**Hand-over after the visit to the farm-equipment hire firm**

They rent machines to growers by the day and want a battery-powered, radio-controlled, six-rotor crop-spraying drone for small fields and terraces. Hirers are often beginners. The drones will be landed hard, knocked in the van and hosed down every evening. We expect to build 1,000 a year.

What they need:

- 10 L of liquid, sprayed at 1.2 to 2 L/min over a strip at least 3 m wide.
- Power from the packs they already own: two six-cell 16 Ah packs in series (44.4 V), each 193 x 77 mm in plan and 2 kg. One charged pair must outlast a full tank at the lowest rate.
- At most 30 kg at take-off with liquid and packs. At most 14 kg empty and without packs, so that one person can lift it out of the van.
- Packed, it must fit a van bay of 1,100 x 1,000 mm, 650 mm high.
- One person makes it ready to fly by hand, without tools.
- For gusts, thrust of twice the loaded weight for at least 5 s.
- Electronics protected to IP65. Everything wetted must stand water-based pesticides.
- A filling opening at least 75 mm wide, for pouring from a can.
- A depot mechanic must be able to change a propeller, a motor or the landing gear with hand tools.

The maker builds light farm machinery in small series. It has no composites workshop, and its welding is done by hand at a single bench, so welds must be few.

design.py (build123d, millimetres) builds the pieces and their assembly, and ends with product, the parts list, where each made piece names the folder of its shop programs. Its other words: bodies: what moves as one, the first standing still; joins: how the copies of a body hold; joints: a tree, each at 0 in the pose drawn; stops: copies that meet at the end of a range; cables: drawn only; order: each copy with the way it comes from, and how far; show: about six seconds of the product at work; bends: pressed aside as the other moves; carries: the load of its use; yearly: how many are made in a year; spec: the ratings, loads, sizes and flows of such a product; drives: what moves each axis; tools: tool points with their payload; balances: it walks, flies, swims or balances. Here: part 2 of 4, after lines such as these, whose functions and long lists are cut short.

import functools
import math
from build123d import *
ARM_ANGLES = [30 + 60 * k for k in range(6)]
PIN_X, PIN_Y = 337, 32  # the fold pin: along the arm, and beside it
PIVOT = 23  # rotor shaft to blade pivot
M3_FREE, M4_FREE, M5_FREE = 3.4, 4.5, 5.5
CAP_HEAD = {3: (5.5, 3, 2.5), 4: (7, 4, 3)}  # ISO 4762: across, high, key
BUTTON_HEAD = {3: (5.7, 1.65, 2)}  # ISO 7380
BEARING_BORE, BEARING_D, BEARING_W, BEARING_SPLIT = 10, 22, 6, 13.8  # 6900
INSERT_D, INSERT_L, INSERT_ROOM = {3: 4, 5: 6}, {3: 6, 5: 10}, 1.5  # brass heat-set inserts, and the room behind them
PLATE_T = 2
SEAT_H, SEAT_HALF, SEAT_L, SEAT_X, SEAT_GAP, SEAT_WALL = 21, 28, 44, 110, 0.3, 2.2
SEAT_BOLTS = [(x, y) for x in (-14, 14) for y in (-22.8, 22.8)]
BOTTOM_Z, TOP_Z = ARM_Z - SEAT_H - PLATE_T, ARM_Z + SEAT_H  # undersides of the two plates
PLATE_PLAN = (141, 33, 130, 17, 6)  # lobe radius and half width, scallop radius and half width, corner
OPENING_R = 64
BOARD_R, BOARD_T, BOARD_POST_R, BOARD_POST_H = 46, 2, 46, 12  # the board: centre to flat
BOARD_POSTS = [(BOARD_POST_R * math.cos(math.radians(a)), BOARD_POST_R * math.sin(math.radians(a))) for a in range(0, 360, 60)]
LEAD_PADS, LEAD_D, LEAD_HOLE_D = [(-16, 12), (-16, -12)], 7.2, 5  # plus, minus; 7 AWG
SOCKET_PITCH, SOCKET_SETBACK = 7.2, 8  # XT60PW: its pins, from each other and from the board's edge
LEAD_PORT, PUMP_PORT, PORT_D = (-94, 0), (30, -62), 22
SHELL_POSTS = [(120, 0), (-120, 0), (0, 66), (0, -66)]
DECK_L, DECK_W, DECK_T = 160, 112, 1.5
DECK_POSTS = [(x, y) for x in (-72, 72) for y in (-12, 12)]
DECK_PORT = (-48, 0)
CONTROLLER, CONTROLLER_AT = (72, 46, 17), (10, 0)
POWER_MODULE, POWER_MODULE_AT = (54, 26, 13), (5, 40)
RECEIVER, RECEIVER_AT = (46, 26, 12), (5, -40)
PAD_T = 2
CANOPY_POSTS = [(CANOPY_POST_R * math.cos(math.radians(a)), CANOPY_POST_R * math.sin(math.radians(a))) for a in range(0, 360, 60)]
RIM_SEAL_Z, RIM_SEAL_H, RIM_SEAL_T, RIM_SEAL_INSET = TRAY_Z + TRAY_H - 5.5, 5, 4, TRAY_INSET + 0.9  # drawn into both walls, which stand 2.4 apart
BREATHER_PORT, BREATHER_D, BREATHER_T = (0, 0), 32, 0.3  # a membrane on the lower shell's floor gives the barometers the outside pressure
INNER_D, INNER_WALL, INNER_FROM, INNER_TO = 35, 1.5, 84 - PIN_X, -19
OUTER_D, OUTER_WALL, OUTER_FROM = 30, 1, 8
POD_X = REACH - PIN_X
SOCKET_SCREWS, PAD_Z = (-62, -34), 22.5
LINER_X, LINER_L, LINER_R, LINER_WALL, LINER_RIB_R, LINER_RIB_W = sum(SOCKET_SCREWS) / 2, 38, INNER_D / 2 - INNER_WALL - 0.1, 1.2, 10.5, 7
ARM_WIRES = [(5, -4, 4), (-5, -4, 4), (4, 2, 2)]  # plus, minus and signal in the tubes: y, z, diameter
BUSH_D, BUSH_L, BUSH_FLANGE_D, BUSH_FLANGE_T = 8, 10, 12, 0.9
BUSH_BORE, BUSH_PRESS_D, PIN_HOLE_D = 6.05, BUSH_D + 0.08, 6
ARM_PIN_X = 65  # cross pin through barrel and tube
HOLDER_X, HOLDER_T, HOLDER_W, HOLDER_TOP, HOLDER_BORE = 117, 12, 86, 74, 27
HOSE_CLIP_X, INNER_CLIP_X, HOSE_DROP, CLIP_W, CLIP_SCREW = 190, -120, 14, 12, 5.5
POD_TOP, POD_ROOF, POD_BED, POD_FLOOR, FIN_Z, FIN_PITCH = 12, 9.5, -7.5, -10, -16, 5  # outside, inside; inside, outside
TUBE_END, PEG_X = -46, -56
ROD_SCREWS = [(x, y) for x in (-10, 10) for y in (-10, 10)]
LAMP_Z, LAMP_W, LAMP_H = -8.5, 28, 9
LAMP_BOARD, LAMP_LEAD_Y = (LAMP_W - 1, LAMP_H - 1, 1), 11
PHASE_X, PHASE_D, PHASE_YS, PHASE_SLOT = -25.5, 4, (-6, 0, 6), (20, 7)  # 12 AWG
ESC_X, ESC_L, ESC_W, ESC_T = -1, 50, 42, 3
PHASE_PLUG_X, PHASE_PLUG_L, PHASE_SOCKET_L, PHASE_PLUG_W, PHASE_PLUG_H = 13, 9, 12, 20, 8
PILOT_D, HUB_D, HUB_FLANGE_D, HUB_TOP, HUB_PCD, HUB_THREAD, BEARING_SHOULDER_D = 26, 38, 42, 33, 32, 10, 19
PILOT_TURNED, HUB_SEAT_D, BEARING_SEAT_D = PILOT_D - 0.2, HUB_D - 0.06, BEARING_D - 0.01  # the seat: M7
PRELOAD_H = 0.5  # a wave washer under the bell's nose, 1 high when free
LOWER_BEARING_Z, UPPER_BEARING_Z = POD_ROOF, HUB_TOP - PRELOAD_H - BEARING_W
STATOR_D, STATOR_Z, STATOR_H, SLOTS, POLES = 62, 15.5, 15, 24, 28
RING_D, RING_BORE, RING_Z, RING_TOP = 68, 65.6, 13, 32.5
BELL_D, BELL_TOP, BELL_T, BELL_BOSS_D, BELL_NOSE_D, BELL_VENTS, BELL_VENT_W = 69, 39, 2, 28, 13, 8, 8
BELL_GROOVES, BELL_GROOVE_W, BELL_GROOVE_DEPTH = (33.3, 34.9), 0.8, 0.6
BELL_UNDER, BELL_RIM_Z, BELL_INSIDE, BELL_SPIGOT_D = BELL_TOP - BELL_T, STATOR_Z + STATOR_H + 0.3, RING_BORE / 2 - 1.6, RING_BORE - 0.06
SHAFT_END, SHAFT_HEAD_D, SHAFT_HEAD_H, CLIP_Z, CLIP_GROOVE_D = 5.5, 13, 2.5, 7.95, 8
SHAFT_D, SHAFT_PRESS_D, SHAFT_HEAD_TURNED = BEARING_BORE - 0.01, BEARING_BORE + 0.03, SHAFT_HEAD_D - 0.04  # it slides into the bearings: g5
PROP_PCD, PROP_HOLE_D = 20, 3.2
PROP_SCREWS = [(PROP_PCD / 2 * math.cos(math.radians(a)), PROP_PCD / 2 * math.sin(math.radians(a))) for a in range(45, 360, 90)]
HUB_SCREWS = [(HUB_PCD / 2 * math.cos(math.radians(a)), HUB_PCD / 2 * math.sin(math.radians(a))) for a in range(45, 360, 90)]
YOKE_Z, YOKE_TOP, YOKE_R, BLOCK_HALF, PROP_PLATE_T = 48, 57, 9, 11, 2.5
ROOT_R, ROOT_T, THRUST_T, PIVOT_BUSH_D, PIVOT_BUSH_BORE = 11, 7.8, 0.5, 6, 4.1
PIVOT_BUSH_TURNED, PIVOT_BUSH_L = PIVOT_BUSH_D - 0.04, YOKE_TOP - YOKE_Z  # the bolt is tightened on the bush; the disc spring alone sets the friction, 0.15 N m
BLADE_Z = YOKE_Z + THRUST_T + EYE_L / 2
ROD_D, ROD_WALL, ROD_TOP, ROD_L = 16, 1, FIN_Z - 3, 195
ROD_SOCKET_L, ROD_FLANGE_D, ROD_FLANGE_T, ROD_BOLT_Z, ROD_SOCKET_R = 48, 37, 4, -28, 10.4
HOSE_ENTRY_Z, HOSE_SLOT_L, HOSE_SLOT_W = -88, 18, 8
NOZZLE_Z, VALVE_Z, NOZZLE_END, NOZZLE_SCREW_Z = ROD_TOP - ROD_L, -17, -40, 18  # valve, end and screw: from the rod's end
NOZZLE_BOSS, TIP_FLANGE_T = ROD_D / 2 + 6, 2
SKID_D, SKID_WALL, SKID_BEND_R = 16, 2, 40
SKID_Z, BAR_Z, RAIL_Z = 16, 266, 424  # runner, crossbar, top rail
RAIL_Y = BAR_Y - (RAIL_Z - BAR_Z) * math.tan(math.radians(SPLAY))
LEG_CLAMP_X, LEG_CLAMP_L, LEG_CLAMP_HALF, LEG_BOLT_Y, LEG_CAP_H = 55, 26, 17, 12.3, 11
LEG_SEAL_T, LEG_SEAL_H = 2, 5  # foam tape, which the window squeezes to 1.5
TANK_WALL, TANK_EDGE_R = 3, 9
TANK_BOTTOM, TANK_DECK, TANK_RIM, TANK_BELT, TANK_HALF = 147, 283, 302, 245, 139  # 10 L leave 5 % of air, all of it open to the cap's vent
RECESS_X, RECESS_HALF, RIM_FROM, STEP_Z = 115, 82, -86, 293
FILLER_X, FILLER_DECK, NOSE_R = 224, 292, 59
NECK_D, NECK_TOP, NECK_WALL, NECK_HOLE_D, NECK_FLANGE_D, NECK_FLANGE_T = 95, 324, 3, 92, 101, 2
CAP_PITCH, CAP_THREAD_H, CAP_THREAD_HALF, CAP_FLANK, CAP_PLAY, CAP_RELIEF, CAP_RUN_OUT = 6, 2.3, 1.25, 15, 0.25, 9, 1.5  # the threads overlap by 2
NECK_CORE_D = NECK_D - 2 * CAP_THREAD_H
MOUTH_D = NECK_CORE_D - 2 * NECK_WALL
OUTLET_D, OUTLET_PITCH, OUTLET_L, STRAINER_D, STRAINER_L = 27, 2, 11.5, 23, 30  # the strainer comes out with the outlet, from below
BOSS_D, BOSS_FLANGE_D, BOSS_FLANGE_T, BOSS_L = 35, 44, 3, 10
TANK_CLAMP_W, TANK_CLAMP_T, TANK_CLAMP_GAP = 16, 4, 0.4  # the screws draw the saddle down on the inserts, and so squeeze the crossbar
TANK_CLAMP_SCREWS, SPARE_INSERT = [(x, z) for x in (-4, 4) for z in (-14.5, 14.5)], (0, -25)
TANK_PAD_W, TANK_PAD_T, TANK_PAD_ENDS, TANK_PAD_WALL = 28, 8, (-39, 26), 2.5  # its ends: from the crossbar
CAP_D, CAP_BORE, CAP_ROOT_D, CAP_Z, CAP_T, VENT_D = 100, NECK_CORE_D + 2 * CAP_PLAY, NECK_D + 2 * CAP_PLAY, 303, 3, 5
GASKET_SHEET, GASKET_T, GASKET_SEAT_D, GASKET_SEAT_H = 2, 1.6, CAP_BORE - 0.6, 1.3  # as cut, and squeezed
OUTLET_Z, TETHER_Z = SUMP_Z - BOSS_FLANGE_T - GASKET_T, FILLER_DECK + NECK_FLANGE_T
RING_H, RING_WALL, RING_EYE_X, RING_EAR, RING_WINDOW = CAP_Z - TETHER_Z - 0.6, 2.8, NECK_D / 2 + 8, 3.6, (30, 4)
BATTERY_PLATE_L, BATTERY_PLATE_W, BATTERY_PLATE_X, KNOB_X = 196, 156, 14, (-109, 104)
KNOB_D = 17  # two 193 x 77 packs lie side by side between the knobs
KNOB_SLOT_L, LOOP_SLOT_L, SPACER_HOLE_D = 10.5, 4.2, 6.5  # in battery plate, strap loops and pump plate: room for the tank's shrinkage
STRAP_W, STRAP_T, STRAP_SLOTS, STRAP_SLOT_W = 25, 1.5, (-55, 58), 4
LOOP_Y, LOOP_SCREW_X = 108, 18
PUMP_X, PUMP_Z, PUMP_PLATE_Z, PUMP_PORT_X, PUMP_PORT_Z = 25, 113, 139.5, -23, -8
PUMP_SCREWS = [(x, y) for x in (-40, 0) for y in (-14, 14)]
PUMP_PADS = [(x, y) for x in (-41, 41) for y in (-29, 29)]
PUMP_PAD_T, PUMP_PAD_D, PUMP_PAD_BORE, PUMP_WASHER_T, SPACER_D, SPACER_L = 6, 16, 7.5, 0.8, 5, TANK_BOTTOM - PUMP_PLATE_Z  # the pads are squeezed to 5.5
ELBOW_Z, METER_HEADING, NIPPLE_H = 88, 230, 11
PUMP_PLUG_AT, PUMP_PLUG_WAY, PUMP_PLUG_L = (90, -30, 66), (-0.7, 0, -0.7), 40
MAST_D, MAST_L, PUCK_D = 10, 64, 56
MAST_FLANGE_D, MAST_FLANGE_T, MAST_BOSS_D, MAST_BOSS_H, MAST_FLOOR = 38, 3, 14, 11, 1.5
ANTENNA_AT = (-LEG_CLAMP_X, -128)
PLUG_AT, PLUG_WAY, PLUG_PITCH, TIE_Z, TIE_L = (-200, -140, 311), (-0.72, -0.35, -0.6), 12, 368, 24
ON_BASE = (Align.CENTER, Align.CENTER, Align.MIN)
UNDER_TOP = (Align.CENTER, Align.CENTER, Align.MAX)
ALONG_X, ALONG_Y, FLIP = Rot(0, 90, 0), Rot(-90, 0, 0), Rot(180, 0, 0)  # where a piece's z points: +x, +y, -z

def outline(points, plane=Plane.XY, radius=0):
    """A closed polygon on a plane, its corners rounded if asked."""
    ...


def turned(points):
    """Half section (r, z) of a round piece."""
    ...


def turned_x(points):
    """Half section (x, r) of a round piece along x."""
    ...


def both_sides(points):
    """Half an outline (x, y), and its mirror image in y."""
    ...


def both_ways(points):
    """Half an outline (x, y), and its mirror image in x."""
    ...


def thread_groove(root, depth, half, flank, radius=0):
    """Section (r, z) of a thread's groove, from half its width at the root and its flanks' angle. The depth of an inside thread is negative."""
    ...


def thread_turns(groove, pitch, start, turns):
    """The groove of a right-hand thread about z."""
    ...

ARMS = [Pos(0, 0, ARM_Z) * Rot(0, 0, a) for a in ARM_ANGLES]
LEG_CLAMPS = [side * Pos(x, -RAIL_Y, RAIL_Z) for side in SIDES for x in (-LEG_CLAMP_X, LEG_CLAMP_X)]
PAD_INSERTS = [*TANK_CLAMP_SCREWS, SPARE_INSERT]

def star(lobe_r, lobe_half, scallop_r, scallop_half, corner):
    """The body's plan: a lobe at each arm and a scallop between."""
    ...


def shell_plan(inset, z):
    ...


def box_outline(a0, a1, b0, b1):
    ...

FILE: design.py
def holder_plan():
    half = HOLDER_W / 2
    with BuildSketch() as plan:
        Polygon(*both_ways([(22, -16), (half, 28), (half, HOLDER_TOP)]), align=None)
        fillet(plan.vertices().group_by(Axis.Y)[-1], 9)
        fillet(plan.vertices().filter_by_position(Axis.Y, -17, 29), 3)
        Circle(HOLDER_BORE / 2, mode=Mode.SUBTRACT)
        Polygon(*both_ways([(14, -17), (11, -7.5)]), align=None, mode=Mode.SUBTRACT)
        with Locations((-PIVOT, BLADE_Z), (PIVOT, BLADE_Z)):
            SlotOverall(31, 6.4, mode=Mode.SUBTRACT)
            with Locations([(x, 3.5) for x in (-10.5, -3.5, 3.5, 10.5)]):
                SlotOverall(7, 3.6, rotation=90, mode=Mode.SUBTRACT)
    return plan.sketch


def make_blade_holder():
    with BuildPart() as holder:
        extrude(holder_plan(), HOLDER_T)
    return holder.part


def seat_bolts():
    return [tuple((arm * Pos(SEAT_X + x, y, 0)).position)[:2] for arm in ARMS for x, y in SEAT_BOLTS]


def cross_bolts():
    return [tuple((arm * Pos(SEAT_X, 0, 0)).position)[:2] for arm in ARMS]


def leg_bolts():
    return [(at.position.X, at.position.Y + y) for at in LEG_CLAMPS for y in (-LEG_BOLT_Y, LEG_BOLT_Y)]


def make_bottom_plate():
    with BuildPart() as plate:
        with BuildSketch():
            add(star(*PLATE_PLAN))
            with Locations(seat_bolts() + leg_bolts()):
                Circle(M4_FREE / 2, mode=Mode.SUBTRACT)
            with Locations(cross_bolts() + BOARD_POSTS + SHELL_POSTS):
                Circle(M3_FREE / 2, mode=Mode.SUBTRACT)
            with Locations(LEAD_PORT, PUMP_PORT):
                Circle(PORT_D / 2, mode=Mode.SUBTRACT)
        extrude(amount=PLATE_T)
    return plate.part


def make_top_plate():
    with BuildPart() as plate:
        with BuildSketch():
            add(star(*PLATE_PLAN))
            with Locations(seat_bolts()):
                Circle(M4_FREE / 2, mode=Mode.SUBTRACT)
            with Locations(cross_bolts() + DECK_POSTS + CANOPY_POSTS):
                Circle(M3_FREE / 2, mode=Mode.SUBTRACT)
            RegularPolygon(OPENING_R, 6, major_radius=False, rotation=30, mode=Mode.SUBTRACT)
            fillet(vertices().filter_by(lambda v: abs(Vector(v).length - OPENING_R / math.cos(math.pi / 6)) < 0.1), 12)
        extrude(amount=PLATE_T)
    return plate.part


def make_deck():
    with BuildPart() as deck:
        with BuildSketch():
            add(outline(both_sides([(-DECK_L / 2, 22), (-40, DECK_W / 2), (45, DECK_W / 2), (DECK_L / 2, 22)]), radius=6))
            with Locations(DECK_POSTS):
                Circle(M3_FREE / 2, mode=Mode.SUBTRACT)
            with Locations(DECK_PORT):
                RectangleRounded(24, 44, 6, mode=Mode.SUBTRACT)
        extrude(amount=DECK_T)
    return deck.part


def seat_section():
    """Half an arm seat, as extruded: a cradle, and a wall on either side of each row of bolts."""
    with BuildSketch() as section:
        add(outline(box_outline(-SEAT_HALF, SEAT_HALF, SEAT_GAP, SEAT_H), radius=0.5))
        with BuildSketch(mode=Mode.SUBTRACT):
            add(outline(box_outline(SEAT_WALL - SEAT_HALF, SEAT_HALF - SEAT_WALL, SEAT_GAP + SEAT_WALL, SEAT_H - SEAT_WALL)))
            Circle(INNER_D / 2 + SEAT_WALL, mode=Mode.SUBTRACT)
            with GridLocations(2 * SEAT_BOLTS[-1][1] - M4_FREE - SEAT_WALL - 0.5, 0, 2, 1):
                Rectangle(SEAT_WALL, 2 * SEAT_H, mode=Mode.SUBTRACT)
            fillet(vertices(), 0.9)
        Circle(INNER_D / 2, mode=Mode.SUBTRACT)
    return section.sketch


def make_arm_seat():
    with BuildPart() as seat:
        extrude(Plane.YZ * seat_section(), SEAT_L / 2, both=True)
        with Locations(SEAT_BOLTS):
            Cylinder(M4_FREE / 2, 3 * SEAT_H, mode=Mode.SUBTRACT)
        Cylinder(M3_FREE / 2, 3 * SEAT_H, mode=Mode.SUBTRACT)
    return seat.part


def leg_section(height):
    """Section of a leg saddle or its cap, from the rail's axis."""
    with BuildSketch() as section:
        add(outline(box_outline(-LEG_CLAMP_HALF, LEG_CLAMP_HALF, SEAT_GAP, height), radius=0.5))
        if height > SKID_D:
            add(outline(box_outline(-8, 8, SKID_D / 2 + 7, height - 3), radius=2), mode=Mode.SUBTRACT)
        Circle(SKID_D / 2, mode=Mode.SUBTRACT)
    return section.sketch


def make_leg_saddle():
    height = BOTTOM_Z - RAIL_Z
    with BuildPart() as saddle:
        extrude(Plane.YZ * leg_section(height), LEG_CLAMP_L / 2, both=True)
        with GridLocations(0, 2 * LEG_BOLT_Y, 1, 2):
            Cylinder(2, 3 * height, mode=Mode.SUBTRACT)  # M4, from both ends
        Cylinder(2, SKID_D, align=ON_BASE, mode=Mode.SUBTRACT)  # M4
    return saddle.part


def make_leg_cap():
    with BuildPart() as cap:
        extrude(Plane.YZ * leg_section(LEG_CAP_H), LEG_CLAMP_L / 2, both=True)
        with GridLocations(0, LEG_BOLT_Y, 1, 3):
            Cylinder(M4_FREE / 2, 3 * LEG_CAP_H, mode=Mode.SUBTRACT)
    return cap.part


def make_antenna_tab():
    with BuildPart() as tab:
        with BuildSketch():
            with Locations((0, (ANTENNA_AT[1] + RAIL_Y) / 2 + 6)):
                SlotCenterToCenter(-ANTENNA_AT[1] - RAIL_Y + 12, 15, rotation=90)
            with GridLocations(0, LEG_BOLT_Y, 1, 3):
                Circle(M4_FREE / 2, mode=Mode.SUBTRACT)
            with Locations((0, ANTENNA_AT[1] + RAIL_Y)):
                Circle(3.25, mode=Mode.SUBTRACT)  # for an SMA bulkhead
        extrude(amount=DECK_T)
    return tab.part


# ======== Arm tubes, drop rods and mast
def make_inner_tube():
    with BuildPart() as tube:
        revolve(turned_x(box_outline(INNER_FROM, INNER_TO, INNER_D / 2 - INNER_WALL, INNER_D / 2)), Axis.X)
        with Locations((SEAT_X - PIN_X, 0, 0)):
            Cylinder(1.6, 2 * INNER_D, mode=Mode.SUBTRACT)
        with Locations([Location((x, 0, 0), (turn, 0, 0)) for x in SOCKET_SCREWS for turn in (-90, 0, 90)]):
            Cylinder(M3_FREE / 2, INNER_D, align=ON_BASE, mode=Mode.SUBTRACT)
    return tube.part


def liner_section():
    """An open ring that springs into the tube, with a rib for each row of screws."""
    with BuildSketch() as section:
        Circle(LINER_R - LINER_WALL)
        with PolarLocations(LINER_RIB_R + 5, 3, 0, 270):
            Rectangle(10, LINER_RIB_W, mode=Mode.SUBTRACT)
        with Locations((0, -LINER_RIB_W / 2)):
            Rectangle(INNER_D, INNER_D, align=(Align.CENTER, Align.MAX))
        room = section.sketch
        Circle(LINER_R, mode=Mode.REPLACE)
        add(room, mode=Mode.SUBTRACT)
        fillet(vertices(), 0.5)
    return section.sketch


def make_tube_liner():
    """The nut of the hinge's six screws."""
    with BuildPart() as liner:
        extrude(Plane.YZ * liner_section(), LINER_L / 2, both=True)
        with Locations([Location((x - LINER_X, 0, 0), (turn, 0, 0)) for x in SOCKET_SCREWS for turn in (-90, 0, 90)]):
            Cylinder(1.5, INNER_D, align=ON_BASE, mode=Mode.SUBTRACT)  # M3
    return liner.part


def make_outer_tube():
    with BuildPart() as tube:
        revolve(turned_x(box_outline(OUTER_FROM, POD_X + TUBE_END, OUTER_D / 2 - OUTER_WALL, OUTER_D / 2)), Axis.X)
        with Locations((ARM_PIN_X, 0, 0)):
            Cylinder(1.5, 2 * OUTER_D, mode=Mode.SUBTRACT)
        with Locations((POD_X + PEG_X, 0, 0)):
            Cylinder(2.05, OUTER_D, align=ON_BASE, mode=Mode.SUBTRACT)
    return tube.part


def make_hinge_bush():
    with BuildPart() as bush:
        out = BUSH_PRESS_D / 2
        revolve(turned([(BUSH_BORE / 2, BUSH_FLANGE_T), (BUSH_FLANGE_D / 2, BUSH_FLANGE_T), (BUSH_FLANGE_D / 2, 0), (out, 0), (out, 0.4 - BUSH_L), (out - 0.25, -BUSH_L), (BUSH_BORE / 2, -BUSH_L)]), Axis.Z)
    return bush.part


def make_drop_rod():
    with BuildPart() as rod:
        revolve(turned(box_outline(ROD_D / 2 - ROD_WALL, ROD_D / 2, NOZZLE_Z, ROD_TOP)), Axis.Z)
        with Locations(Pos(0, 0, ROD_BOLT_Z) * ALONG_Y):
            Cylinder(1.6, 2 * ROD_D, mode=Mode.SUBTRACT)
        with Locations(Pos(0, 0, NOZZLE_Z + NOZZLE_SCREW_Z) * ALONG_Y):
            Cylinder(1.6, ROD_D, align=UNDER_TOP, mode=Mode.SUBTRACT)
        with BuildSketch(Plane.YZ):  # the hose enters by this slot
            with Locations((0, HOSE_ENTRY_Z)):
                SlotOverall(HOSE_SLOT_L, HOSE_SLOT_W, rotation=90)
        extrude(amount=-ROD_D, mode=Mode.SUBTRACT)
    return rod.part


def rod_socket_moulding():
    bore, seat = ROD_D / 2 + 0.05, ROD_TOP - FIN_Z
    with BuildPart() as socket:
        revolve(turned([(4, 0), (ROD_FLANGE_D / 2, 0), (ROD_FLANGE_D / 2 - 0.07, -ROD_FLANGE_T), (ROD_SOCKET_R + 0.05, -ROD_FLANGE_T), (ROD_SOCKET_R - 0.4, 0.5 - ROD_SOCKET_L), (ROD_SOCKET_R - 0.8, -ROD_SOCKET_L),
                        (bore + 0.45, -ROD_SOCKET_L), (bore, seat), (3.9, seat)]), Axis.Z)
    return socket.part


def make_rod_socket():
    with BuildPart() as socket:
        add(rod_socket_moulding())
        with Locations(ROD_SCREWS):
            Cylinder(M3_FREE / 2, 3 * ROD_FLANGE_T, mode=Mode.SUBTRACT)
        with Locations(Pos(0, 0, ROD_BOLT_Z - FIN_Z) * ALONG_Y):
            Cylinder(M3_FREE / 2, 3 * ROD_SOCKET_R, mode=Mode.SUBTRACT)
    return socket.part


def make_mast_rod():
    with BuildPart() as rod:
        revolve(turned(box_outline(MAST_D / 2 - 1, MAST_D / 2, 0, MAST_L)), Axis.Z)
    return rod.part


def make_mast_flange():
    """Foot and head of the mast."""
    with BuildPart() as flange:
        revolve(turned([(3, 0), (MAST_FLANGE_D / 2, 0), (MAST_FLANGE_D / 2, MAST_FLANGE_T - 0.5), (MAST_FLANGE_D / 2 - 0.5, MAST_FLANGE_T), (MAST_BOSS_D / 2, MAST_FLANGE_T),
                        (MAST_BOSS_D / 2, MAST_BOSS_H - 0.5), (MAST_BOSS_D / 2 - 0.5, MAST_BOSS_H), (MAST_D / 2 + 0.05, MAST_BOSS_H), (MAST_D / 2 + 0.05, MAST_FLOOR), (3, MAST_FLOOR)]), Axis.Z)
        with GridLocations(SOCKET_SCREWS[1] - SOCKET_SCREWS[0], 0, 2, 1):
            Cylinder(M3_FREE / 2, 3 * MAST_FLANGE_T, mode=Mode.SUBTRACT)
    return flange.part


# ======== Motor
def make_stator_hub():
    seat, shoulder, foot, pilot, stator = BEARING_SEAT_D / 2, BEARING_SHOULDER_D / 2, POD_ROOF, PILOT_TURNED / 2, HUB_SEAT_D / 2
    with BuildPart() as hub:
        revolve(turned([(seat + 0.3, foot), (pilot - 0.4, foot), (pilot, foot + 0.4), (pilot, POD_TOP), (HUB_FLANGE_D / 2, POD_TOP), (HUB_FLANGE_D / 2, STATOR_Z),
                        (stator, STATOR_Z), (stator, HUB_TOP - 0.6), (stator - 0.6, HUB_TOP), (seat + 0.3, HUB_TOP), (seat, HUB_TOP - 0.3), (seat, UPPER_BEARING_Z), (shoulder, UPPER_BEARING_Z),
                        (shoulder, LOWER_BEARING_Z + BEARING_W), (seat, LOWER_BEARING_Z + BEARING_W), (seat, foot + 0.3)]), Axis.Z)
        with Locations([(x, y, POD_TOP) for x, y in HUB_SCREWS]):
            Cylinder(1.5, HUB_THREAD, align=ON_BASE, mode=Mode.SUBTRACT)  # M3
    return hub.part


def make_motor_shaft():
    r, groove, seat, head, top = SHAFT_D / 2, CLIP_GROOVE_D / 2, SHAFT_PRESS_D / 2, SHAFT_HEAD_TURNED / 2, BELL_TOP + SHAFT_HEAD_H
    with BuildPart() as shaft:
        revolve(turned([(0, SHAFT_END), (r - 0.5, SHAFT_END), (r, SHAFT_END + 0.5), (r, CLIP_Z - 0.05), (groove, CLIP_Z - 0.05), (groove, CLIP_Z + 1), (r, CLIP_Z + 1), (r, HUB_TOP - PRELOAD_H + 0.1), (seat, HUB_TOP),
                        (seat, BELL_TOP), (head, BELL_TOP), (head, top - 0.5), (head - 0.5, top), (0, top)]), Axis.Z)
    return shaft.part


def make_bell():
    skirt, spigot, nose = RING_D / 2, BELL_SPIGOT_D / 2, BELL_NOSE_D / 2
    grooves = [(skirt - r * BELL_GROOVE_DEPTH, z + h * BELL_GROOVE_W) for z in BELL_GROOVES for r, h in ((0, 0), (1, 0), (1, 1), (0, 1))]
    with BuildPart() as bell:
        revolve(turned([(BEARING_BORE / 2, HUB_TOP), (nose, HUB_TOP), (nose, HUB_TOP + 1), (BELL_BOSS_D / 2, HUB_TOP + 1), (BELL_BOSS_D / 2, BELL_UNDER), (BELL_INSIDE, BELL_UNDER), (BELL_INSIDE, BELL_RIM_Z),
                        (spigot, BELL_RIM_Z), (spigot, RING_TOP), (skirt, RING_TOP), *grooves, (skirt, BELL_UNDER), (BELL_D / 2, BELL_UNDER), (BELL_D / 2, BELL_TOP - 0.5), (BELL_D / 2 - 0.5, BELL_TOP),
                        (BEARING_BORE / 2, BELL_TOP)]), Axis.Z)
        with Locations((0, 0, BELL_UNDER)), PolarLocations(skirt - 1, BELL_VENTS, 180 / BELL_VENTS):
            Box(8, BELL_VENT_W, 10, align=UNDER_TOP, mode=Mode.SUBTRACT)  # the cooling air leaves here
        with Locations(PROP_SCREWS):
            Cylinder(1.5, 3 * BELL_TOP, mode=Mode.SUBTRACT)  # M3
    return bell.part


def make_stator():
    with BuildPart() as stator:
        with BuildSketch(Plane.XY.offset(STATOR_Z)):
            Circle(STATOR_D / 2)
            Circle(STATOR_D / 2 - 1.2, mode=Mode.SUBTRACT)
            with PolarLocations(STATOR_D / 2, SLOTS, 180 / SLOTS):
                Rectangle(4, 1.8, mode=Mode.SUBTRACT)
            with PolarLocations(STATOR_D / 2 - 5.5, SLOTS):
                Rectangle(10, 2.6)
            Circle(HUB_D / 2 + 2.5)
            Circle(HUB_D / 2, mode=Mode.SUBTRACT)
        extrude(amount=STATOR_H)
    return stator.part


def make_winding():
    """24 coils, and the ring of their connections underneath."""
    with BuildPart() as winding:
        with BuildPart(mode=Mode.PRIVATE) as coil:
            with BuildSketch(Plane.YZ.offset(HUB_D / 2 + 3)):
                with Locations((0, STATOR_Z + STATOR_H / 2)):
                    RectangleRounded(5.4, STATOR_H + 4, 2)
                    Rectangle(2.6, STATOR_H, mode=Mode.SUBTRACT)
            extrude(amount=7.4)
        with PolarLocations(0, SLOTS):
            add(coil.part)
        revolve(turned(box_outline(-PHASE_X - 1.5, -PHASE_X + 1.5, STATOR_Z - 2.8, STATOR_Z - 1)), Axis.Z)
    return winding.part


def make_magnet_ring():
    with BuildPart() as ring:
        revolve(turned(box_outline(RING_BORE / 2, RING_D / 2, RING_Z, RING_TOP)), Axis.Z)
        with Locations((0, 0, STATOR_Z)), PolarLocations(RING_BORE / 2 - 0.65, POLES):
            Box(1.7, 5.6, STATOR_H, align=ON_BASE)
    return ring.part


def phase_plug_section(inset):
    """Keyed by one bevelled corner."""
    half, top = PHASE_PLUG_W / 2 - inset, PHASE_PLUG_H - inset
    return outline([(-half, inset), (half, inset), (half, top), (2 - half, top), (-half, top - 2)], Plane.XZ)


def make_phase_plug():
    """Three poles in a row; its leads enter at y = 0."""
    with BuildPart() as plug:
        extrude(phase_plug_section(0), PHASE_PLUG_L, dir=(0, 1, 0))
        extrude(phase_plug_section(0.97), PHASE_PLUG_L + 7, dir=(0, 1, 0))  # tight in its socket
    return plug.part


def make_controller_80a():
    """The speed controller, potted on its heat spreader, with two capacitors and the socket for the motor's plug."""
    mouth = Pos(PHASE_PLUG_X - ESC_X, PHASE_PLUG_L, ESC_T)
    with BuildPart() as esc:
        with BuildSketch():
            RectangleRounded(ESC_L, ESC_W, 8)
        extrude(amount=ESC_T)
        extrude(mouth * phase_plug_section(0), PHASE_SOCKET_L, dir=(0, 1, 0))
        extrude(mouth * phase_plug_section(1), 7, dir=(0, 1, 0), mode=Mode.SUBTRACT)
        with Locations([Pos(-9, y, ESC_T + 3) * ALONG_X for y in (9, 16)]):
            Cylinder(3.2, 14)
    return esc.part


def make_lamp_lens():
    """Lies on its rim at z = 0; its skirt goes into the pod's window."""
    with BuildPart() as lens:
        with BuildSketch():
            RectangleRounded(LAMP_W + 4, LAMP_H + 3, 2)
        extrude(amount=3, taper=2)
        with BuildSketch():
            RectangleRounded(LAMP_W - 0.2, LAMP_H - 0.2, 1)
        extrude(amount=-3, taper=1)
        with BuildSketch(Plane.XY.offset(-3)):
            RectangleRounded(LAMP_W - 2.8, LAMP_H - 2.8, 0.6)
        extrude(amount=4.4, taper=1, mode=Mode.SUBTRACT)
    return lens.part


def make_lamp_board():
    with BuildPart() as board:
        Box(*LAMP_BOARD, align=ON_BASE)
    return board.part


# ======== Propeller hub
def yoke_plan():
    with BuildSketch() as plan:
        Circle(BELL_BOSS_D / 2)
        SlotCenterToCenter(2 * PIVOT, 2 * YOKE_R, rotation=90)
        fillet([v for v in plan.vertices() if 10 < abs(v.Y) < 16], 3.5)
    return plan.sketch


def block_plan():
    with BuildSketch() as plan:
        Circle(BELL_BOSS_D / 2)
        Rectangle(BELL_BOSS_D, 2 * BLOCK_HALF, mode=Mode.INTERSECT)
    return plan.sketch


def make_prop_hub():
    with BuildPart() as hub:
        extrude(Plane.XY.offset(BELL_TOP) * yoke_plan(), YOKE_Z - BELL_TOP)
        extrude(Plane.XY.offset(YOKE_Z) * block_plan(), YOKE_TOP - YOKE_Z)
        Cylinder(SHAFT_HEAD_D / 2, 3 * YOKE_TOP, mode=Mode.SUBTRACT)
        with Locations(PROP_SCREWS):
            Cylinder(PROP_HOLE_D / 2, 3 * YOKE_TOP, mode=Mode.SUBTRACT)
        with GridLocations(0, 2 * PIVOT, 1, 2):
            Cylinder(2, 3 * YOKE_TOP, mode=Mode.SUBTRACT)  # M4
    return hub.part


def make_prop_plate():
    with BuildPart() as plate:
        with BuildSketch():
            add(outline(both_sides([(-BELL_BOSS_D / 2, 6), (-6.5, PIVOT + 8), (6.5, PIVOT + 8), (BELL_BOSS_D / 2, 6)]), radius=5))
            with Locations(PROP_SCREWS):
                Circle(M3_FREE / 2, mode=Mode.SUBTRACT)
            with GridLocations(0, 2 * PIVOT, 1, 2):
                Circle(2.15, mode=Mode.SUBTRACT)
        extrude(amount=PROP_PLATE_T)
    return plate.part


def make_pivot_bush():
    with BuildPart() as bush:
        r, bore = PIVOT_BUSH_TURNED / 2, PIVOT_BUSH_BORE / 2
        revolve(turned([(bore, 0), (r - 0.2, 0), (r, 0.2), (r, PIVOT_BUSH_L - 0.2), (r - 0.2, PIVOT_BUSH_L), (bore, PIVOT_BUSH_L)]), Axis.Z)
    return bush.part


# ======== Tank fittings
def make_tank_pad():
    """Carries a clamp's inserts; z = 0 is its face."""
    (low, high), half, wall = TANK_PAD_ENDS, TANK_PAD_W / 2, TANK_PAD_WALL
    back = Plane.XY.offset(-TANK_PAD_T)
    with BuildPart() as pad:
        extrude(outline(box_outline(-half, half, low, high), back, 7), TANK_PAD_T, taper=20)
        fillet(pad.edges().group_by(Axis.Z)[-1], 2)
        with BuildPart(mode=Mode.PRIVATE) as hollow:  # cored from behind, round the inserts' bosses
            extrude(outline(box_outline(wall - half, half - wall, low + wall, high - wall), back, 7 - wall), TANK_PAD_T - wall, taper=20)
            with BuildSketch(back):
                with GridLocations(0, 2 * TANK_CLAMP_SCREWS[-1][1], 1, 2):
                    SlotCenterToCenter(2 * TANK_CLAMP_SCREWS[-1][0], 2 * INSERT_D[3])
                with Locations(SPARE_INSERT):
                    Circle(INSERT_D[3])
            extrude(amount=TANK_PAD_T, taper=-1, mode=Mode.SUBTRACT)
        add(hollow.part, mode=Mode.SUBTRACT)
        with Locations(PAD_INSERTS):
            Cone(INSERT_D[3] / 2 - 0.06, INSERT_D[3] / 2 + 0.02, TANK_PAD_T, align=UNDER_TOP, mode=Mode.SUBTRACT)
    return pad.part


def sump_boss(bore, draft=0):
    """z = 0 is the sump's underside."""
    body, top = BOSS_D / 2 - 0.1, BOSS_L - BOSS_FLANGE_T
    with BuildPart() as boss:
        revolve(turned([(bore / 2, -BOSS_FLANGE_T), (BOSS_FLANGE_D / 2, -BOSS_FLANGE_T), (BOSS_FLANGE_D / 2 - 0.05, 0), (body, 0), (body - 0.1, top - 0.6), (body - 0.7, top), (bore / 2 - draft, top)]), Axis.Z)
    return boss.part


def make_sump_boss():
    return sump_boss(OUTLET_D)


def tank_clamp_way():
    """The room of the crossbar."""
    r = SKID_D / 2
    with BuildPart() as way:
        with BuildSketch(Plane.YZ):
            Polygon(*both_ways([(r + 0.3, 0), (r, r)]), align=None)
            with Locations((0, r)):
                Circle(r)
        extrude(amount=3 * TANK_CLAMP_W, both=True)
    return way.part


def make_tank_clamp():
    """A saddle over the crossbar; z = 0 is the tank's pad."""
    r, top = SKID_D / 2, TANK_CLAMP_GAP + TANK_CLAMP_T
    with BuildPart() as clamp:
        with BuildSketch(Plane.XY.offset(TANK_CLAMP_GAP)):
            RectangleRounded(TANK_CLAMP_W, 38, 3)
        extrude(amount=TANK_CLAMP_T, taper=2)
        with BuildPart(mode=Mode.PRIVATE) as bow:
            with BuildSketch(Plane.XY.offset(top)):
                Rectangle(TANK_CLAMP_W - 0.6, 2 * r + 5.4)
            extrude(amount=2 * r, taper=1)
            with BuildSketch(Plane.YZ):
                with Locations((0, r / 2)):
                    SlotCenterToCenter(r, 2 * r + 5, rotation=90)
            extrude(amount=TANK_CLAMP_W, both=True, mode=Mode.INTERSECT)
        add(bow.part)
        add(tank_clamp_way(), mode=Mode.SUBTRACT)
        with Locations(TANK_CLAMP_SCREWS):
            Cylinder(M3_FREE / 2, 2 * top, mode=Mode.SUBTRACT)
    return clamp.part


CAP_SEAT = NECK_TOP + GASKET_T - CAP_Z  # from the cap's rim


def make_filler_neck():
    """z = 0 is the tank's deck."""
    crest, mouth, spigot, start, top = NECK_D / 2, MOUTH_D / 2, NECK_HOLE_D / 2 - 0.1, CAP_Z - FILLER_DECK, NECK_TOP - FILLER_DECK
    groove, lead_in = thread_groove(NECK_CORE_D / 2, CAP_THREAD_H, CAP_THREAD_HALF, CAP_FLANK), CAP_THREAD_H + 0.1
    with BuildPart() as neck:
        revolve(turned([(0, start), (crest, start), (crest, top - lead_in), (crest - lead_in, top), (0, top)]), Axis.Z)
        add(thread_turns(groove, CAP_PITCH, start - CAP_PITCH / 2, 5), mode=Mode.SUBTRACT)
        revolve(turned([(0, -TANK_WALL), (spigot - 0.3, -TANK_WALL), (spigot, 0), (NECK_FLANGE_D / 2, 0), (NECK_FLANGE_D / 2, NECK_FLANGE_T - 0.5), (crest, NECK_FLANGE_T), (crest, start), (0, start)]), Axis.Z)
        revolve(turned([(0, -TANK_WALL), (crest - NECK_WALL, -TANK_WALL), (crest - NECK_WALL - 0.2, start - 4), (mouth + 0.3, start - 1), (mouth, top), (0, top)]), Axis.Z, mode=Mode.SUBTRACT)
    return neck.part


def cap_moulding():
    """The bore has stock for the lathe."""
    top, bore, outside = CAP_SEAT + CAP_T, CAP_BORE / 2 - 0.1, CAP_D / 2
    with BuildPart() as cap:
        revolve(turned([(bore, 0), (outside, 0), (outside - 0.3, top - 1.5), (outside - 1.8, top), (VENT_D / 2, top), (VENT_D / 2, CAP_SEAT), (GASKET_SEAT_D / 2, CAP_SEAT)]), Axis.Z)
        with BuildPart(mode=Mode.PRIVATE) as grip:  # a lobe for the fingers, a horn above it, and a rib to the middle
            with BuildSketch():
                with Locations((outside - 1.1, 0)):
                    Ellipse(2.4, 9)
            extrude(amount=top - 1.6, taper=1.5)
            with BuildSketch(Plane.XY.offset(top - 0.5)):
                with Locations((outside - 4.5, 0)):
                    SlotOverall(16, 3.4, rotation=90)
            extrude(amount=6, taper=5)
            extrude(outline(box_outline(14, outside - 4.5, -1, 1), Plane.XY.offset(top - 0.5)), 1.7, taper=5)
        with PolarLocations(0, 4, 63):
            add(grip.part)
    return cap.part


def make_filler_cap():
    bore, root, lip = CAP_BORE / 2, CAP_ROOT_D / 2, CAP_SEAT - GASKET_SEAT_H
    groove = thread_groove(root, -CAP_THREAD_H, CAP_THREAD_HALF, CAP_FLANK)
    with BuildPart() as room:  # the thread is turned, not unscrewed from a core
        revolve(turned([(0, -1), (bore + 2, -1), (bore, 1), (bore, lip - CAP_RELIEF - CAP_RUN_OUT), (root + 0.1, lip - CAP_RELIEF), (root + 0.1, lip), (0, lip)]), Axis.Z)
        add(thread_turns(groove, CAP_PITCH, -CAP_PITCH, 3.5))
    with BuildPart() as cap:
        add(cap_moulding())
        add(room.part, mode=Mode.SUBTRACT)
    return cap.part


def make_cap_gasket():
    with BuildPart() as gasket:
        revolve(turned(box_outline(MOUTH_D / 2, GASKET_SEAT_D / 2 + 0.04, 0, GASKET_SHEET)), Axis.Z)
    return gasket.part


def tether_window(side):
    """A window in the ring, toward +y (1) or -y (-1)."""
    with BuildPart() as window:
        with BuildSketch(Plane.XZ.offset(-side * (NECK_D / 2 - 6))):
            with Locations((0, RING_H / 2)):
                RectangleRounded(*RING_WINDOW, 1)
        extrude(amount=NECK_D / 2, dir=(0, side, 0), taper=-1)
    return window.part


def tether_ring_moulding():
    """A slit collar round the neck, under the cap. Its screw holds the cap's tether."""
    bore = NECK_D / 2
    with BuildPart() as ring:
        revolve(turned([(bore + 0.09, 0.3), (bore + 0.4, 0), (bore + RING_WALL + 0.25, 0), (bore + RING_WALL, RING_H), (bore - 0.03, RING_H)]), Axis.Z)
        extrude(outline(box_outline(bore + 1, RING_EYE_X + 5, -RING_EAR - 0.06, RING_EAR + 0.06), radius=1), RING_H, taper=0.6)
        extrude(outline(box_outline(bore - 2, RING_EYE_X + 8, -1.2, 1.2)), RING_H, taper=0.6, mode=Mode.SUBTRACT)
        add([tether_window(side) for side in (1, -1)], mode=Mode.SUBTRACT)
    return ring.part


def make_tether_ring():
    with BuildPart() as ring:
        add(tether_ring_moulding())
        with Locations(Pos(RING_EYE_X, 0, RING_H / 2) * ALONG_Y):
            Cylinder(M3_FREE / 2, 3 * RING_EAR, mode=Mode.SUBTRACT)
    return ring.part

def make_battery_plate():
    rear = BATTERY_PLATE_X - BATTERY_PLATE_L / 2
    with BuildPart() as plate:
        with BuildSketch():
            add(outline(both_sides([(KNOB_X[0] - 11, 13), (rear, 22), (rear, BATTERY_PLATE_W / 2), (rear + BATTERY_PLATE_L, BATTERY_PLATE_W / 2)]), radius=6))
            with Locations((KNOB_X[0], 0)):
                SlotOverall(KNOB_SLOT_L, M5_FREE, mode=Mode.SUBTRACT)
            with Locations((KNOB_X[1], 0)):
                Circle(M5_FREE / 2, mode=Mode.SUBTRACT)
            with Locations([(x, 0) for x in STRAP_SLOTS]):
                RectangleRounded(STRAP_SLOT_W, STRAP_W + 2, 1, mode=Mode.SUBTRACT)
            for way in (1, -1):  # herringbone vents
                with Locations((BATTERY_PLATE_X, way * 42)), GridLocations(17, 0, 9, 1):
                    SlotOverall(52, 6, rotation=way * 60, mode=Mode.SUBTRACT)
        extrude(amount=PLATE_T)
    return plate.part


def make_pump_plate():
    with BuildPart() as plate:
        with BuildSketch():
            RectangleRounded(98, 74, 6)
            with Locations(PUMP_SCREWS):
                Circle(M3_FREE / 2, mode=Mode.SUBTRACT)
            with Locations(PUMP_PADS):
                Circle(SPACER_HOLE_D / 2, mode=Mode.SUBTRACT)
            with Locations((22, 0)):
                RectangleRounded(26, 36, 6, mode=Mode.SUBTRACT)
        extrude(amount=PLATE_T)
    return plate.part


def make_pump_pad():
    with BuildPart() as pad:
        revolve(turned(box_outline(PUMP_PAD_BORE / 2, PUMP_PAD_D / 2, 0, PUMP_PAD_T)), Axis.Z)
    return pad.part


# ======== Distribution board
def make_power_board():
    with BuildPart() as board:
        with BuildSketch():
            RegularPolygon(BOARD_R, 6, major_radius=False)
            with Locations(BOARD_POSTS):
                Circle(1.6, mode=Mode.SUBTRACT)
            with Locations(LEAD_PADS):
                Circle(LEAD_HOLE_D / 2, mode=Mode.SUBTRACT)
            with PolarLocations(BOARD_R - SOCKET_SETBACK, 6, ARM_ANGLES[0]), GridLocations(0, SOCKET_PITCH, 1, 2):
                Circle(1.35, mode=Mode.SUBTRACT)
        extrude(amount=BOARD_T)
    return board.part


# ======== Bought units
def make_motor_socket():
    """XT60PW, lying on the board; its mouth looks to +x from the board's edge."""
    with BuildPart() as socket:
        extrude(outline([(-7.8, 0), (7.8, 0), (7.8, 8.2), (-5.4, 8.2), (-7.8, 5.8)], Plane.YZ.offset(-SOCKET_SETBACK - 2)), SOCKET_SETBACK + 2)
        extrude(outline([(-6.63, 1.17), (6.63, 1.17), (6.63, 7.03), (-4.9, 7.03), (-6.63, 5.3)], Plane.YZ), 7)  # tight in its plug
    return socket.part


def make_motor_fuse():
    """Lies on the board, soldered by its two end caps."""
    with BuildPart() as fuse:
        with GridLocations(0, 9, 1, 2):
            Box(7, 3, 5, align=ON_BASE)
        with Locations((0, 0, 0.3)):
            Box(6.4, 8, 4.4, align=ON_BASE)
    return fuse.part


def make_motor_plug():
    with BuildPart() as plug:
        extrude(outline([(-7.8, 0), (7.8, 0), (7.8, 8.2), (-5.4, 8.2), (-7.8, 5.8)], Plane.YZ), 16)
        extrude(outline([(-6.6, 1.2), (6.6, 1.2), (6.6, 7), (-4.9, 7), (-6.6, 5.3)], Plane.YZ), 7, mode=Mode.SUBTRACT)
    return plug.part


def make_battery_plug():
    """Two 7 mm contacts, mouth toward +z."""
    with BuildPart() as plug:
        extrude(outline([(-12.5, -6.5), (12.5, -6.5), (12.5, 3), (9, 6.5), (-12.5, 6.5)], radius=1), 28)
        with GridLocations(PLUG_PITCH, 0, 2, 1), Locations((0, 0, 28)):
            Cylinder(3.5, 12, align=UNDER_TOP, mode=Mode.SUBTRACT)
        with Locations([(0, y, z) for y in (-6.5, 6.5) for z in (3, 6)]):
            Box(26, 1, 1.2, mode=Mode.SUBTRACT)
    return plug.part


def make_plug_boot():
    with BuildPart() as boot:
        with BuildSketch():
            RectangleRounded(25, 13, 3)
        extrude(amount=-20, taper=4)
        with GridLocations(PLUG_PITCH, 0, 2, 1):
            Cylinder(LEAD_D / 2 + 0.1, 20, align=UNDER_TOP, mode=Mode.SUBTRACT)
    return boot.part


def make_pump_plug():
    """Plug and socket, mated, with their coupling nut in the middle."""
    with BuildPart() as plug:
        revolve(turned(both_sides([(0, PUMP_PLUG_L / 2), (3.2, PUMP_PLUG_L / 2), (4.2, 7), (5, 6), (6.5, 5)])), Axis.Z)
        with PolarLocations(6.5, 10):
            Box(1.4, 1.6, 9)
    return plug.part


def make_spare_plug():
    """XT60, one at each end of a spare lead that is stowed under the tie."""
    with BuildPart() as plug:
        extrude(outline([(-7.8, -4), (7.8, -4), (7.8, 1.8), (5.4, 4), (-7.8, 4)], radius=0.6), 22)
        with GridLocations(7.2, 0, 2, 1), Locations((0, 0, 22)):
            Cylinder(1.8, 8, align=UNDER_TOP, mode=Mode.SUBTRACT)
    return plug.part


def make_lead_tie():
    """A hook-and-loop band round the leg (at the origin), the leads and the spare plugs."""
    with BuildPart() as tie:
        with BuildSketch():
            for grow, mode in ((2, Mode.ADD), (0, Mode.SUBTRACT)):
                Circle(SKID_D / 2 + grow, mode=mode)
                add(outline(box_outline(-TIE_L - grow, 0, -SKID_D / 2 - grow, SKID_D / 2 + grow)), mode=mode)
            fillet(vertices().group_by(Axis.X)[0], 2.5)
        extrude(amount=10, both=True)
    return tie.part


def electronics_case(size, ports):
    length, width, height = size
    with BuildPart() as case:
        with BuildSketch():
            RectangleRounded(length, width, 3)
        extrude(amount=height)
        chamfer(case.edges().group_by(Axis.Z)[-1], 1.2)
        with Locations([(x, 0, height / 2) for x in (-length / 2, length / 2)]), GridLocations(0, (width - 8) / ports, 1, ports):
            Box(5, (width - 8) / ports - 1.4, 8, mode=Mode.SUBTRACT)  # keyed sockets
    return case.part


def make_flight_controller():
    return electronics_case(CONTROLLER, 8)


def make_power_module():
    return electronics_case(POWER_MODULE, 2)


def make_receiver():
    return electronics_case(RECEIVER, 2)


def make_mounting_pad():
    with BuildPart() as pad:
        Box(40, 22, PAD_T, align=ON_BASE)
    return pad.part


def make_satellite_receiver():
    with BuildPart() as puck:
        Cylinder(PUCK_D / 2, 11, align=ON_BASE)
        fillet(puck.edges().sort_by(Axis.Z)[-1], 4)
        chamfer(puck.edges().sort_by(Axis.Z)[0], 2)
        with GridLocations(SOCKET_SCREWS[1] - SOCKET_SCREWS[0], 0, 2, 1):
            Cylinder(1.5, 7, align=ON_BASE, mode=Mode.SUBTRACT)
    return puck.part


def make_antenna():
    """Hangs from z = 0 by its SMA bulkhead."""
    with BuildPart() as antenna:
        revolve(turned([(0, 10), (3.175, 10), (3.175, 0), (5.2, 0), (5.2, -20), (4.8, -21), (4.6, -71), (3.2, -74), (0, -74)]), Axis.Z)
        with Locations(Pos(5, 0, -14) * ALONG_X):
            Cylinder(5, 8)
    return antenna.part


def make_antenna_nut():
    with BuildPart() as nut:
        with BuildSketch():
            RegularPolygon(4, 6, major_radius=False)
            Circle(3.175, mode=Mode.SUBTRACT)
        extrude(amount=2)
    return nut.part


def grommet_for(wall, wires=()):
    """Open, or with a membrane that closes round these wires."""
    r = PORT_D / 2
    with BuildPart() as grommet:
        revolve(turned([(r - 3, -1.5), (r + 2.5, -1.5), (r + 2.5, 0), (r, 0), (r, wall), (r + 2.5, wall), (r + 2.5, wall + 1.5), (r - 3, wall + 1.5)]), Axis.Z)
        if wires:
            Cylinder(r - 2, wall, align=ON_BASE)
        for x, y, d in wires:
            with Locations((x, y)):
                Cylinder(d / 2, 4 * wall, mode=Mode.SUBTRACT)
    return grommet.part


def tube_bung(bore, flange):
    """Shuts a tube at x = 0 and grips its wires."""
    plug = bore / 2 + 0.5
    with BuildPart() as bung:
        revolve(turned_x([(-1.5, 0), (-1.5, flange / 2), (0, flange / 2), (0, plug), (5, plug), (6.5, plug - 1), (6.5, plug - 4), (2.5, plug - 4), (2.5, 0)]), Axis.X)
        for y, z, d in ARM_WIRES:
            with Locations(Pos(0, y, z) * ALONG_X):
                Cylinder(d / 2 + 0.05, 10, mode=Mode.SUBTRACT)
    return bung.part


def make_leg_seal():
    """Foam tape round a leg saddle, as sold."""
    with BuildPart() as seal:
        with BuildSketch():
            RectangleRounded(LEG_CLAMP_L + 2 * LEG_SEAL_T, 2 * (LEG_CLAMP_HALF + LEG_SEAL_T), 3.5)
            Rectangle(LEG_CLAMP_L, 2 * LEG_CLAMP_HALF, mode=Mode.SUBTRACT)
        extrude(amount=LEG_SEAL_H)
    return seal.part


def make_rim_seal():
    """Foam tape round the lower shell's rim, as sold; the canopy squeezes it by two fifths."""
    with BuildPart() as seal:
        extrude(shell_plan(RIM_SEAL_INSET - RIM_SEAL_T, RIM_SEAL_Z), RIM_SEAL_H)
        extrude(shell_plan(RIM_SEAL_INSET, RIM_SEAL_Z), RIM_SEAL_H, mode=Mode.SUBTRACT)
    return seal.part


def make_shell_breather():
    with BuildPart() as breather:
        Cylinder(BREATHER_D / 2, BREATHER_T, align=ON_BASE)
    return breather.part


def make_pump():
    """Diaphragm head at -x, motor at +x; the inlet looks to -y, the outlet to +y."""
    top = PUMP_PLATE_Z - PUMP_Z
    with BuildPart() as pump:
        extrude(outline(box_outline(-19, 19, -25, top), Plane.YZ.offset(-46), 5), 54)
        revolve(turned_x([(8, 0), (8, 17), (20, 17), (20, 24), (46, 24), (49, 21), (49, 0)]), Axis.X)
        with Locations([(x, 0, 0) for x in (-36, -10)]):
            Box(1.5, 41, 44)
        with Locations([Pos(-46, y, z) * ALONG_X for y in (-13, 13) for z in (-18, 18)]):
            Cylinder(2.7, 6)
        with Locations([(-41.5, 0, z) for z in (-6, 2, 10)]):  # ribs on the head's cover
            Box(9, 41, 1.6)
        with Locations([Pos(5, y, z) * ALONG_X for y in (-18, 18) for z in (-6, 8)]):  # the motor's screws, in their bosses
            Cylinder(3, 20)
        for way, d in ((-1, 10.5), (1, 6.5)):
            with Locations(Location((PUMP_PORT_X, 0, PUMP_PORT_Z), (-way * 90, 0, 0))):
                Cylinder(8.5, 26, align=ON_BASE)
                Cylinder(d / 2, 38, align=ON_BASE)
        with Locations(Pos(PUMP_PORT_X, 0, PUMP_PORT_Z) * ALONG_Y):
            Cylinder(2.25, 80, mode=Mode.SUBTRACT)
        revolve(turned_x([(-6, 0), (-6, 2.55), (-2, 2.55), (-2, 10), (6, 10), (6, 2.55), (23, 2.55), (23, 21), (45, 21), (45, 0)]), Axis.X, mode=Mode.SUBTRACT)
        with Locations([(x, y, top) for x, y in PUMP_SCREWS]):
            Cylinder(1.5, 8, align=UNDER_TOP, mode=Mode.SUBTRACT)
    return pump.part


def make_pump_rotor():
    """Motor bell, shaft and eccentric."""
    with BuildPart() as rotor:
        revolve(turned_x([(-5.9, 0), (-5.9, 2.5), (41, 2.5), (41, 18), (25, 18), (25, 20), (44, 20), (44, 0)]), Axis.X)
        with Locations(Pos(2, 0, 1.5) * ALONG_X):
            Cylinder(7, 7.8)
    return rotor.part


def make_tank_outlet():
    """Screws into the sump's boss by hand, and has a G1/4 port underneath; z = 0 is its flange's face."""
    with BuildPart() as outlet:
        revolve(turned([(4.5, OUTLET_L), (OUTLET_D / 2, OUTLET_L), (OUTLET_D / 2, 0), (20, 0), (19.5, -3.5), (11, -7), (6.58, -7), (6.58, 3), (4.5, 3)]), Axis.Z)
        with Locations((0, 0, -1.75)), PolarLocations(19.5, 12):
            Box(2, 3, 3.5)
    return outlet.part


def make_strainer():
    """Stands on the outlet, and passes through the boss's thread."""
    r = STRAINER_D / 2
    with BuildPart() as strainer:
        revolve(turned([(r - 1.5, 0), (r, 0), (r, STRAINER_L - 1), (r - 1, STRAINER_L), (0, STRAINER_L), (0, STRAINER_L - 1.5), (r - 1.5, STRAINER_L - 1.5)]), Axis.Z)
        with Locations((0, 0, STRAINER_L / 2 - 1)), PolarLocations(r - 1, 6):
            Box(5, 7, STRAINER_L - 5, mode=Mode.SUBTRACT)  # the mesh covers these windows
    return strainer.part


def make_elbow_nipple():
    """G1/4 up at z = 0; the elbow swivels under it."""
    with BuildPart() as nipple:
        Cylinder(6.58, 8, align=ON_BASE)
        with BuildSketch():
            RegularPolygon(8.5, 6)
        extrude(amount=-NIPPLE_H)
        Cylinder(4, 3 * NIPPLE_H, mode=Mode.SUBTRACT)
    return nipple.part


def make_outlet_elbow():
    """Under its nipple, with a 12 mm push fit toward +x."""
    drop = OUTLET_Z - 7 - ELBOW_Z
    with BuildPart() as elbow:
        with Locations((0, 0, -NIPPLE_H)):
            Cylinder(7, drop - NIPPLE_H, align=UNDER_TOP)
        with Locations(Pos(0, 0, -drop) * ALONG_X):
            with Locations((0, 0, -8)):
                Cylinder(9, 24, align=ON_BASE)
            Cylinder(6, 16, align=ON_BASE, mode=Mode.SUBTRACT)
        Cylinder(4, drop + 2, align=UNDER_TOP, mode=Mode.SUBTRACT)
    return elbow.part


def release_collar(hose_d):
    with BuildPart() as collar:
        revolve(turned([(hose_d / 2 + 0.05, 0), (hose_d / 2 + 2, 0), (hose_d / 2 + 2, 1.5), (hose_d / 2 + 3.3, 1.5), (hose_d / 2 + 3.3, 4), (hose_d / 2 + 0.05, 4)]), Axis.Z)
    return collar.part


def make_flow_meter():
    """Along x from its stem in the elbow to its barb."""
    with BuildPart() as meter:
        revolve(turned_x([(4, 3.5), (4, 6), (23, 6), (23, 9.5), (30, 9.5), (30, 8), (58, 8), (58, 9.5), (66, 9.5), (66, 5.2), (78, 5.2), (78, 3.5)]), Axis.X)
        with Locations((44, 0, 2)):
            Cylinder(13, 26)
            with Locations((0, 0, 13)):
                Box(16, 12, 6, align=ON_BASE)
            with Locations((0, 0, 5)):  # the seam of its cover, and the bosses of four screws
                Cylinder(14, 2.5)
            with Locations((0, 0, 2)), PolarLocations(13, 4, 45):
                Cylinder(2.5, 16)
        with Locations(Pos(44, 0, 0) * ALONG_X):
            Cylinder(3.5, 60, mode=Mode.SUBTRACT)
    return meter.part


def make_tee():
    """Push-fit tee for 8 mm hose: its run along x, its branch to +z."""
    with BuildPart() as tee:
        Cylinder(7, 34, rotation=(0, 90, 0))
        Cylinder(6.9, 17, align=ON_BASE)
        Cylinder(4.05, 34, rotation=(0, 90, 0), mode=Mode.SUBTRACT)
        Cylinder(4.04, 17, align=ON_BASE, mode=Mode.SUBTRACT)
    return tee.part


def make_reducer():
    """Push-fit union, 8 to 6 mm, along z."""
    with BuildPart() as union:
        revolve(turned([(4.05, -13), (7, -13), (7, -3), (5.8, -1.5), (5.8, 1.5), (6.4, 3), (6.4, 13), (3.05, 13), (3.05, 0), (4.05, 0)]), Axis.Z)
    return union.part


def hose_clip(tube_d):
    """A band round a tube along z, with an eye for the hose toward +x, and a screw between the two."""
    eye = tube_d / 2 + HOSE_DROP
    with BuildPart() as clip:
        with BuildSketch():
            with Locations(((tube_d / 2 + eye + 5) / 2, 0)):
                RectangleRounded(eye + 7 - tube_d / 2, CLIP_W, 3)
        extrude(amount=4, both=True)
        Cylinder(tube_d / 2 + 1.2, 3.6)
        Cylinder(tube_d / 2, 8, mode=Mode.SUBTRACT)
        with Locations((eye, 0, 0)):
            Cylinder(4.1, 8, mode=Mode.SUBTRACT)
        with Locations(Pos(tube_d / 2 + CLIP_SCREW, 0, 0) * ALONG_Y):
            Cylinder(1.5, CLIP_W, mode=Mode.SUBTRACT)
    return clip.part


def make_nozzle_body():
    """Socket for the 16 mm rod at z = 0, a barb inside it, and the housing of the drip valve toward -x."""
    with BuildPart() as body:
        revolve(turned([(1.6, 10), (2.4, 10), (2.4, 0), (ROD_D / 2 - 0.05, 0), (ROD_D / 2 - 0.05, 25.5), (ROD_D / 2 + 0.4, 26), (10, 26), (10, -3), (8.5, -4), (8.5, NOZZLE_END + 5), (9.5, NOZZLE_END + 5), (9.5, NOZZLE_END - 6), (1.6, NOZZLE_END - 6)]), Axis.Z)
        with Locations(Pos(0, 0, VALVE_Z) * Rot(0, -90, 0)):
            Cylinder(10.5, 24, align=ON_BASE)
            Sphere(10.4)
        Cylinder(1.6, -2 * NOZZLE_END, mode=Mode.SUBTRACT)
        with Locations(Pos(0, -NOZZLE_BOSS, NOZZLE_SCREW_Z) * Rot(90, 0, 0)):  # a screw through this boss pins it to the rod
            Cylinder(3.5, 5.5, align=UNDER_TOP)
            Cylinder(1.5, 8, align=UNDER_TOP, mode=Mode.SUBTRACT)
    return body.part


def make_valve_cap():
    with BuildPart() as cap:
        revolve(turned([(10.5, 0), (14, 0), (14, 15), (11, 19), (7, 19), (7, 31), (5.5, 33), (0, 33), (0, 11), (10.5, 11)]), Axis.Z)
        with PolarLocations(14, 8):
            Box(2, 2.4, 14, align=ON_BASE)
    return cap.part


def make_nozzle_cap():
    """A screw cap that clamps the tip's flange on the body's end, z = 0."""
    with BuildPart() as cap:
        revolve(turned([(9.5, 9), (12, 9), (12, -3), (8, -7), (7.5, -12), (4.6, -12), (4.6, -TIP_FLANGE_T), (7.6, -TIP_FLANGE_T), (7.6, -0.3), (9.5, -0.3)]), Axis.Z)
        with Locations((0, 0, 2.5)), PolarLocations(12.4, 6):
            Cylinder(2.4, 11)
    return cap.part


def make_nozzle_tip():
    """The fan lies along its slot, y. It is turned across the line of flight before the cap is tightened."""
    with BuildPart() as tip:
        revolve(turned([(1.6, 0), (7.5, 0), (7.5, -TIP_FLANGE_T), (4.5, -TIP_FLANGE_T), (4.5, -14), (3.5, -15), (0.6, -15), (0.6, -10), (1.6, -8)]), Axis.Z)
        with Locations((0, 0, -15)):
            Box(1, 12, 3, mode=Mode.SUBTRACT)
    return tip.part


def make_cap_vent():
    with BuildPart() as vent:
        revolve(turned([(0.8, 6), (12, 6), (13, 5), (13, 0), (VENT_D / 2, 0), (VENT_D / 2, -CAP_T), (VENT_D / 2 + 0.5, -CAP_T), (2.2, -CAP_T - 3), (0.8, -CAP_T - 3)]), Axis.Z)
    return vent.part


def make_plate_knob():
    with BuildPart() as knob:
        Cylinder(KNOB_D / 2 - 0.5, 3, align=ON_BASE)
        with BuildSketch(Plane.XY.offset(3)):
            Circle(KNOB_D / 2)
            with PolarLocations(KNOB_D / 2 + 1.5, 5):
                Circle(3.5, mode=Mode.SUBTRACT)
        extrude(amount=7)
        Cylinder(2.5, INSERT_L[5], align=UNDER_TOP)
    return knob.part


def make_strap_loop():
    with BuildPart() as loop:
        extrude(outline(both_ways([(13, 3), (13, 0), (LOOP_SCREW_X + 5, 0), (LOOP_SCREW_X + 5, 2), (14.5, 2), (14.5, 5)]), Plane.XZ), 4, both=True)
        with BuildSketch(), GridLocations(2 * LOOP_SCREW_X, 0, 2, 1):
            SlotOverall(LOOP_SLOT_L, M3_FREE)
        extrude(amount=3, mode=Mode.SUBTRACT)
    return loop.part


def webbing(points, plane):
    """A strap seen from its edge, through these points."""
    with BuildPart() as strap:
        with BuildSketch(plane):
            with BuildLine():
                Polyline(*points)
                offset(amount=STRAP_T / 2, side=Side.BOTH)
            make_face()
        extrude(amount=STRAP_W / 2, both=True)
    return strap.part


def make_long_strap():
    """z = 0 is the plate's underside."""
    rear, front = STRAP_SLOTS[0] + (STRAP_SLOT_W - STRAP_T) / 2, STRAP_SLOTS[1] - (STRAP_SLOT_W - STRAP_T) / 2
    under, over = -STRAP_T / 2, PLATE_T + STRAP_T / 2
    curl = [(42 + 20 * math.cos(math.radians(a)), 26 + 22 * math.sin(math.radians(a))) for a in range(-40, 201, 20)]
    with BuildPart() as strap:
        add(webbing([(30, over), (rear, over), (rear, under), (front, under), (front, over + 2)], Plane.XZ))
        add(webbing([(28, over), (front, over)], Plane.XZ))
        add(webbing([(front, over), (front, 8), *curl, (23, over)], Plane.XZ))
        add(webbing([(23, 9), (-6, 58)], Plane.XZ))
    return strap.part


def make_cross_strap():
    rim, over = TANK_RIM - TANK_DECK + 0.8, PLATE_T + 1.5 * STRAP_T + 0.1
    half = [(30, over), (68, over), (RECESS_HALF + 3, rim + 1), (LOOP_Y - 7, rim + 1.4), (LOOP_Y + 5, rim + 1.4), (LOOP_Y + 5, rim + 5), (LOOP_Y - 12, rim + 5),
            (RECESS_HALF + 1.5, rim + 3), (67, over + 2), (16, over + 2)]
    return webbing([*((-y, z) for y, z in reversed(half)), *half], Plane.YZ)


# ======== Standard parts
def socket_screw(d, length, head, round_top):
    across, high, key = head
    with BuildPart() as screw:
        top = [(across / 2, 0.25), (across / 2 - 0.6, high * 0.65), (key * 0.7, high)] if round_top else [(across / 2, high - 0.3), (across / 2 - 0.3, high)]
        revolve(turned([(0, -length), (d / 2 - 0.3, -length), (d / 2, 0.3 - length), (d / 2, 0), (across / 2, 0), *top, (0, high)]), Axis.Z)
        with BuildSketch(Plane.XY.offset(high)):
            RegularPolygon(key / 2, 6, major_radius=False)
        extrude(amount=-0.55 * high, mode=Mode.SUBTRACT)
    return screw.part


@functools.cache
def cap_screw(d, length):
    return socket_screw(d, length, CAP_HEAD[d], False)


@functools.cache
def button_screw(d, length):
    return socket_screw(d, length, BUTTON_HEAD[d], True)
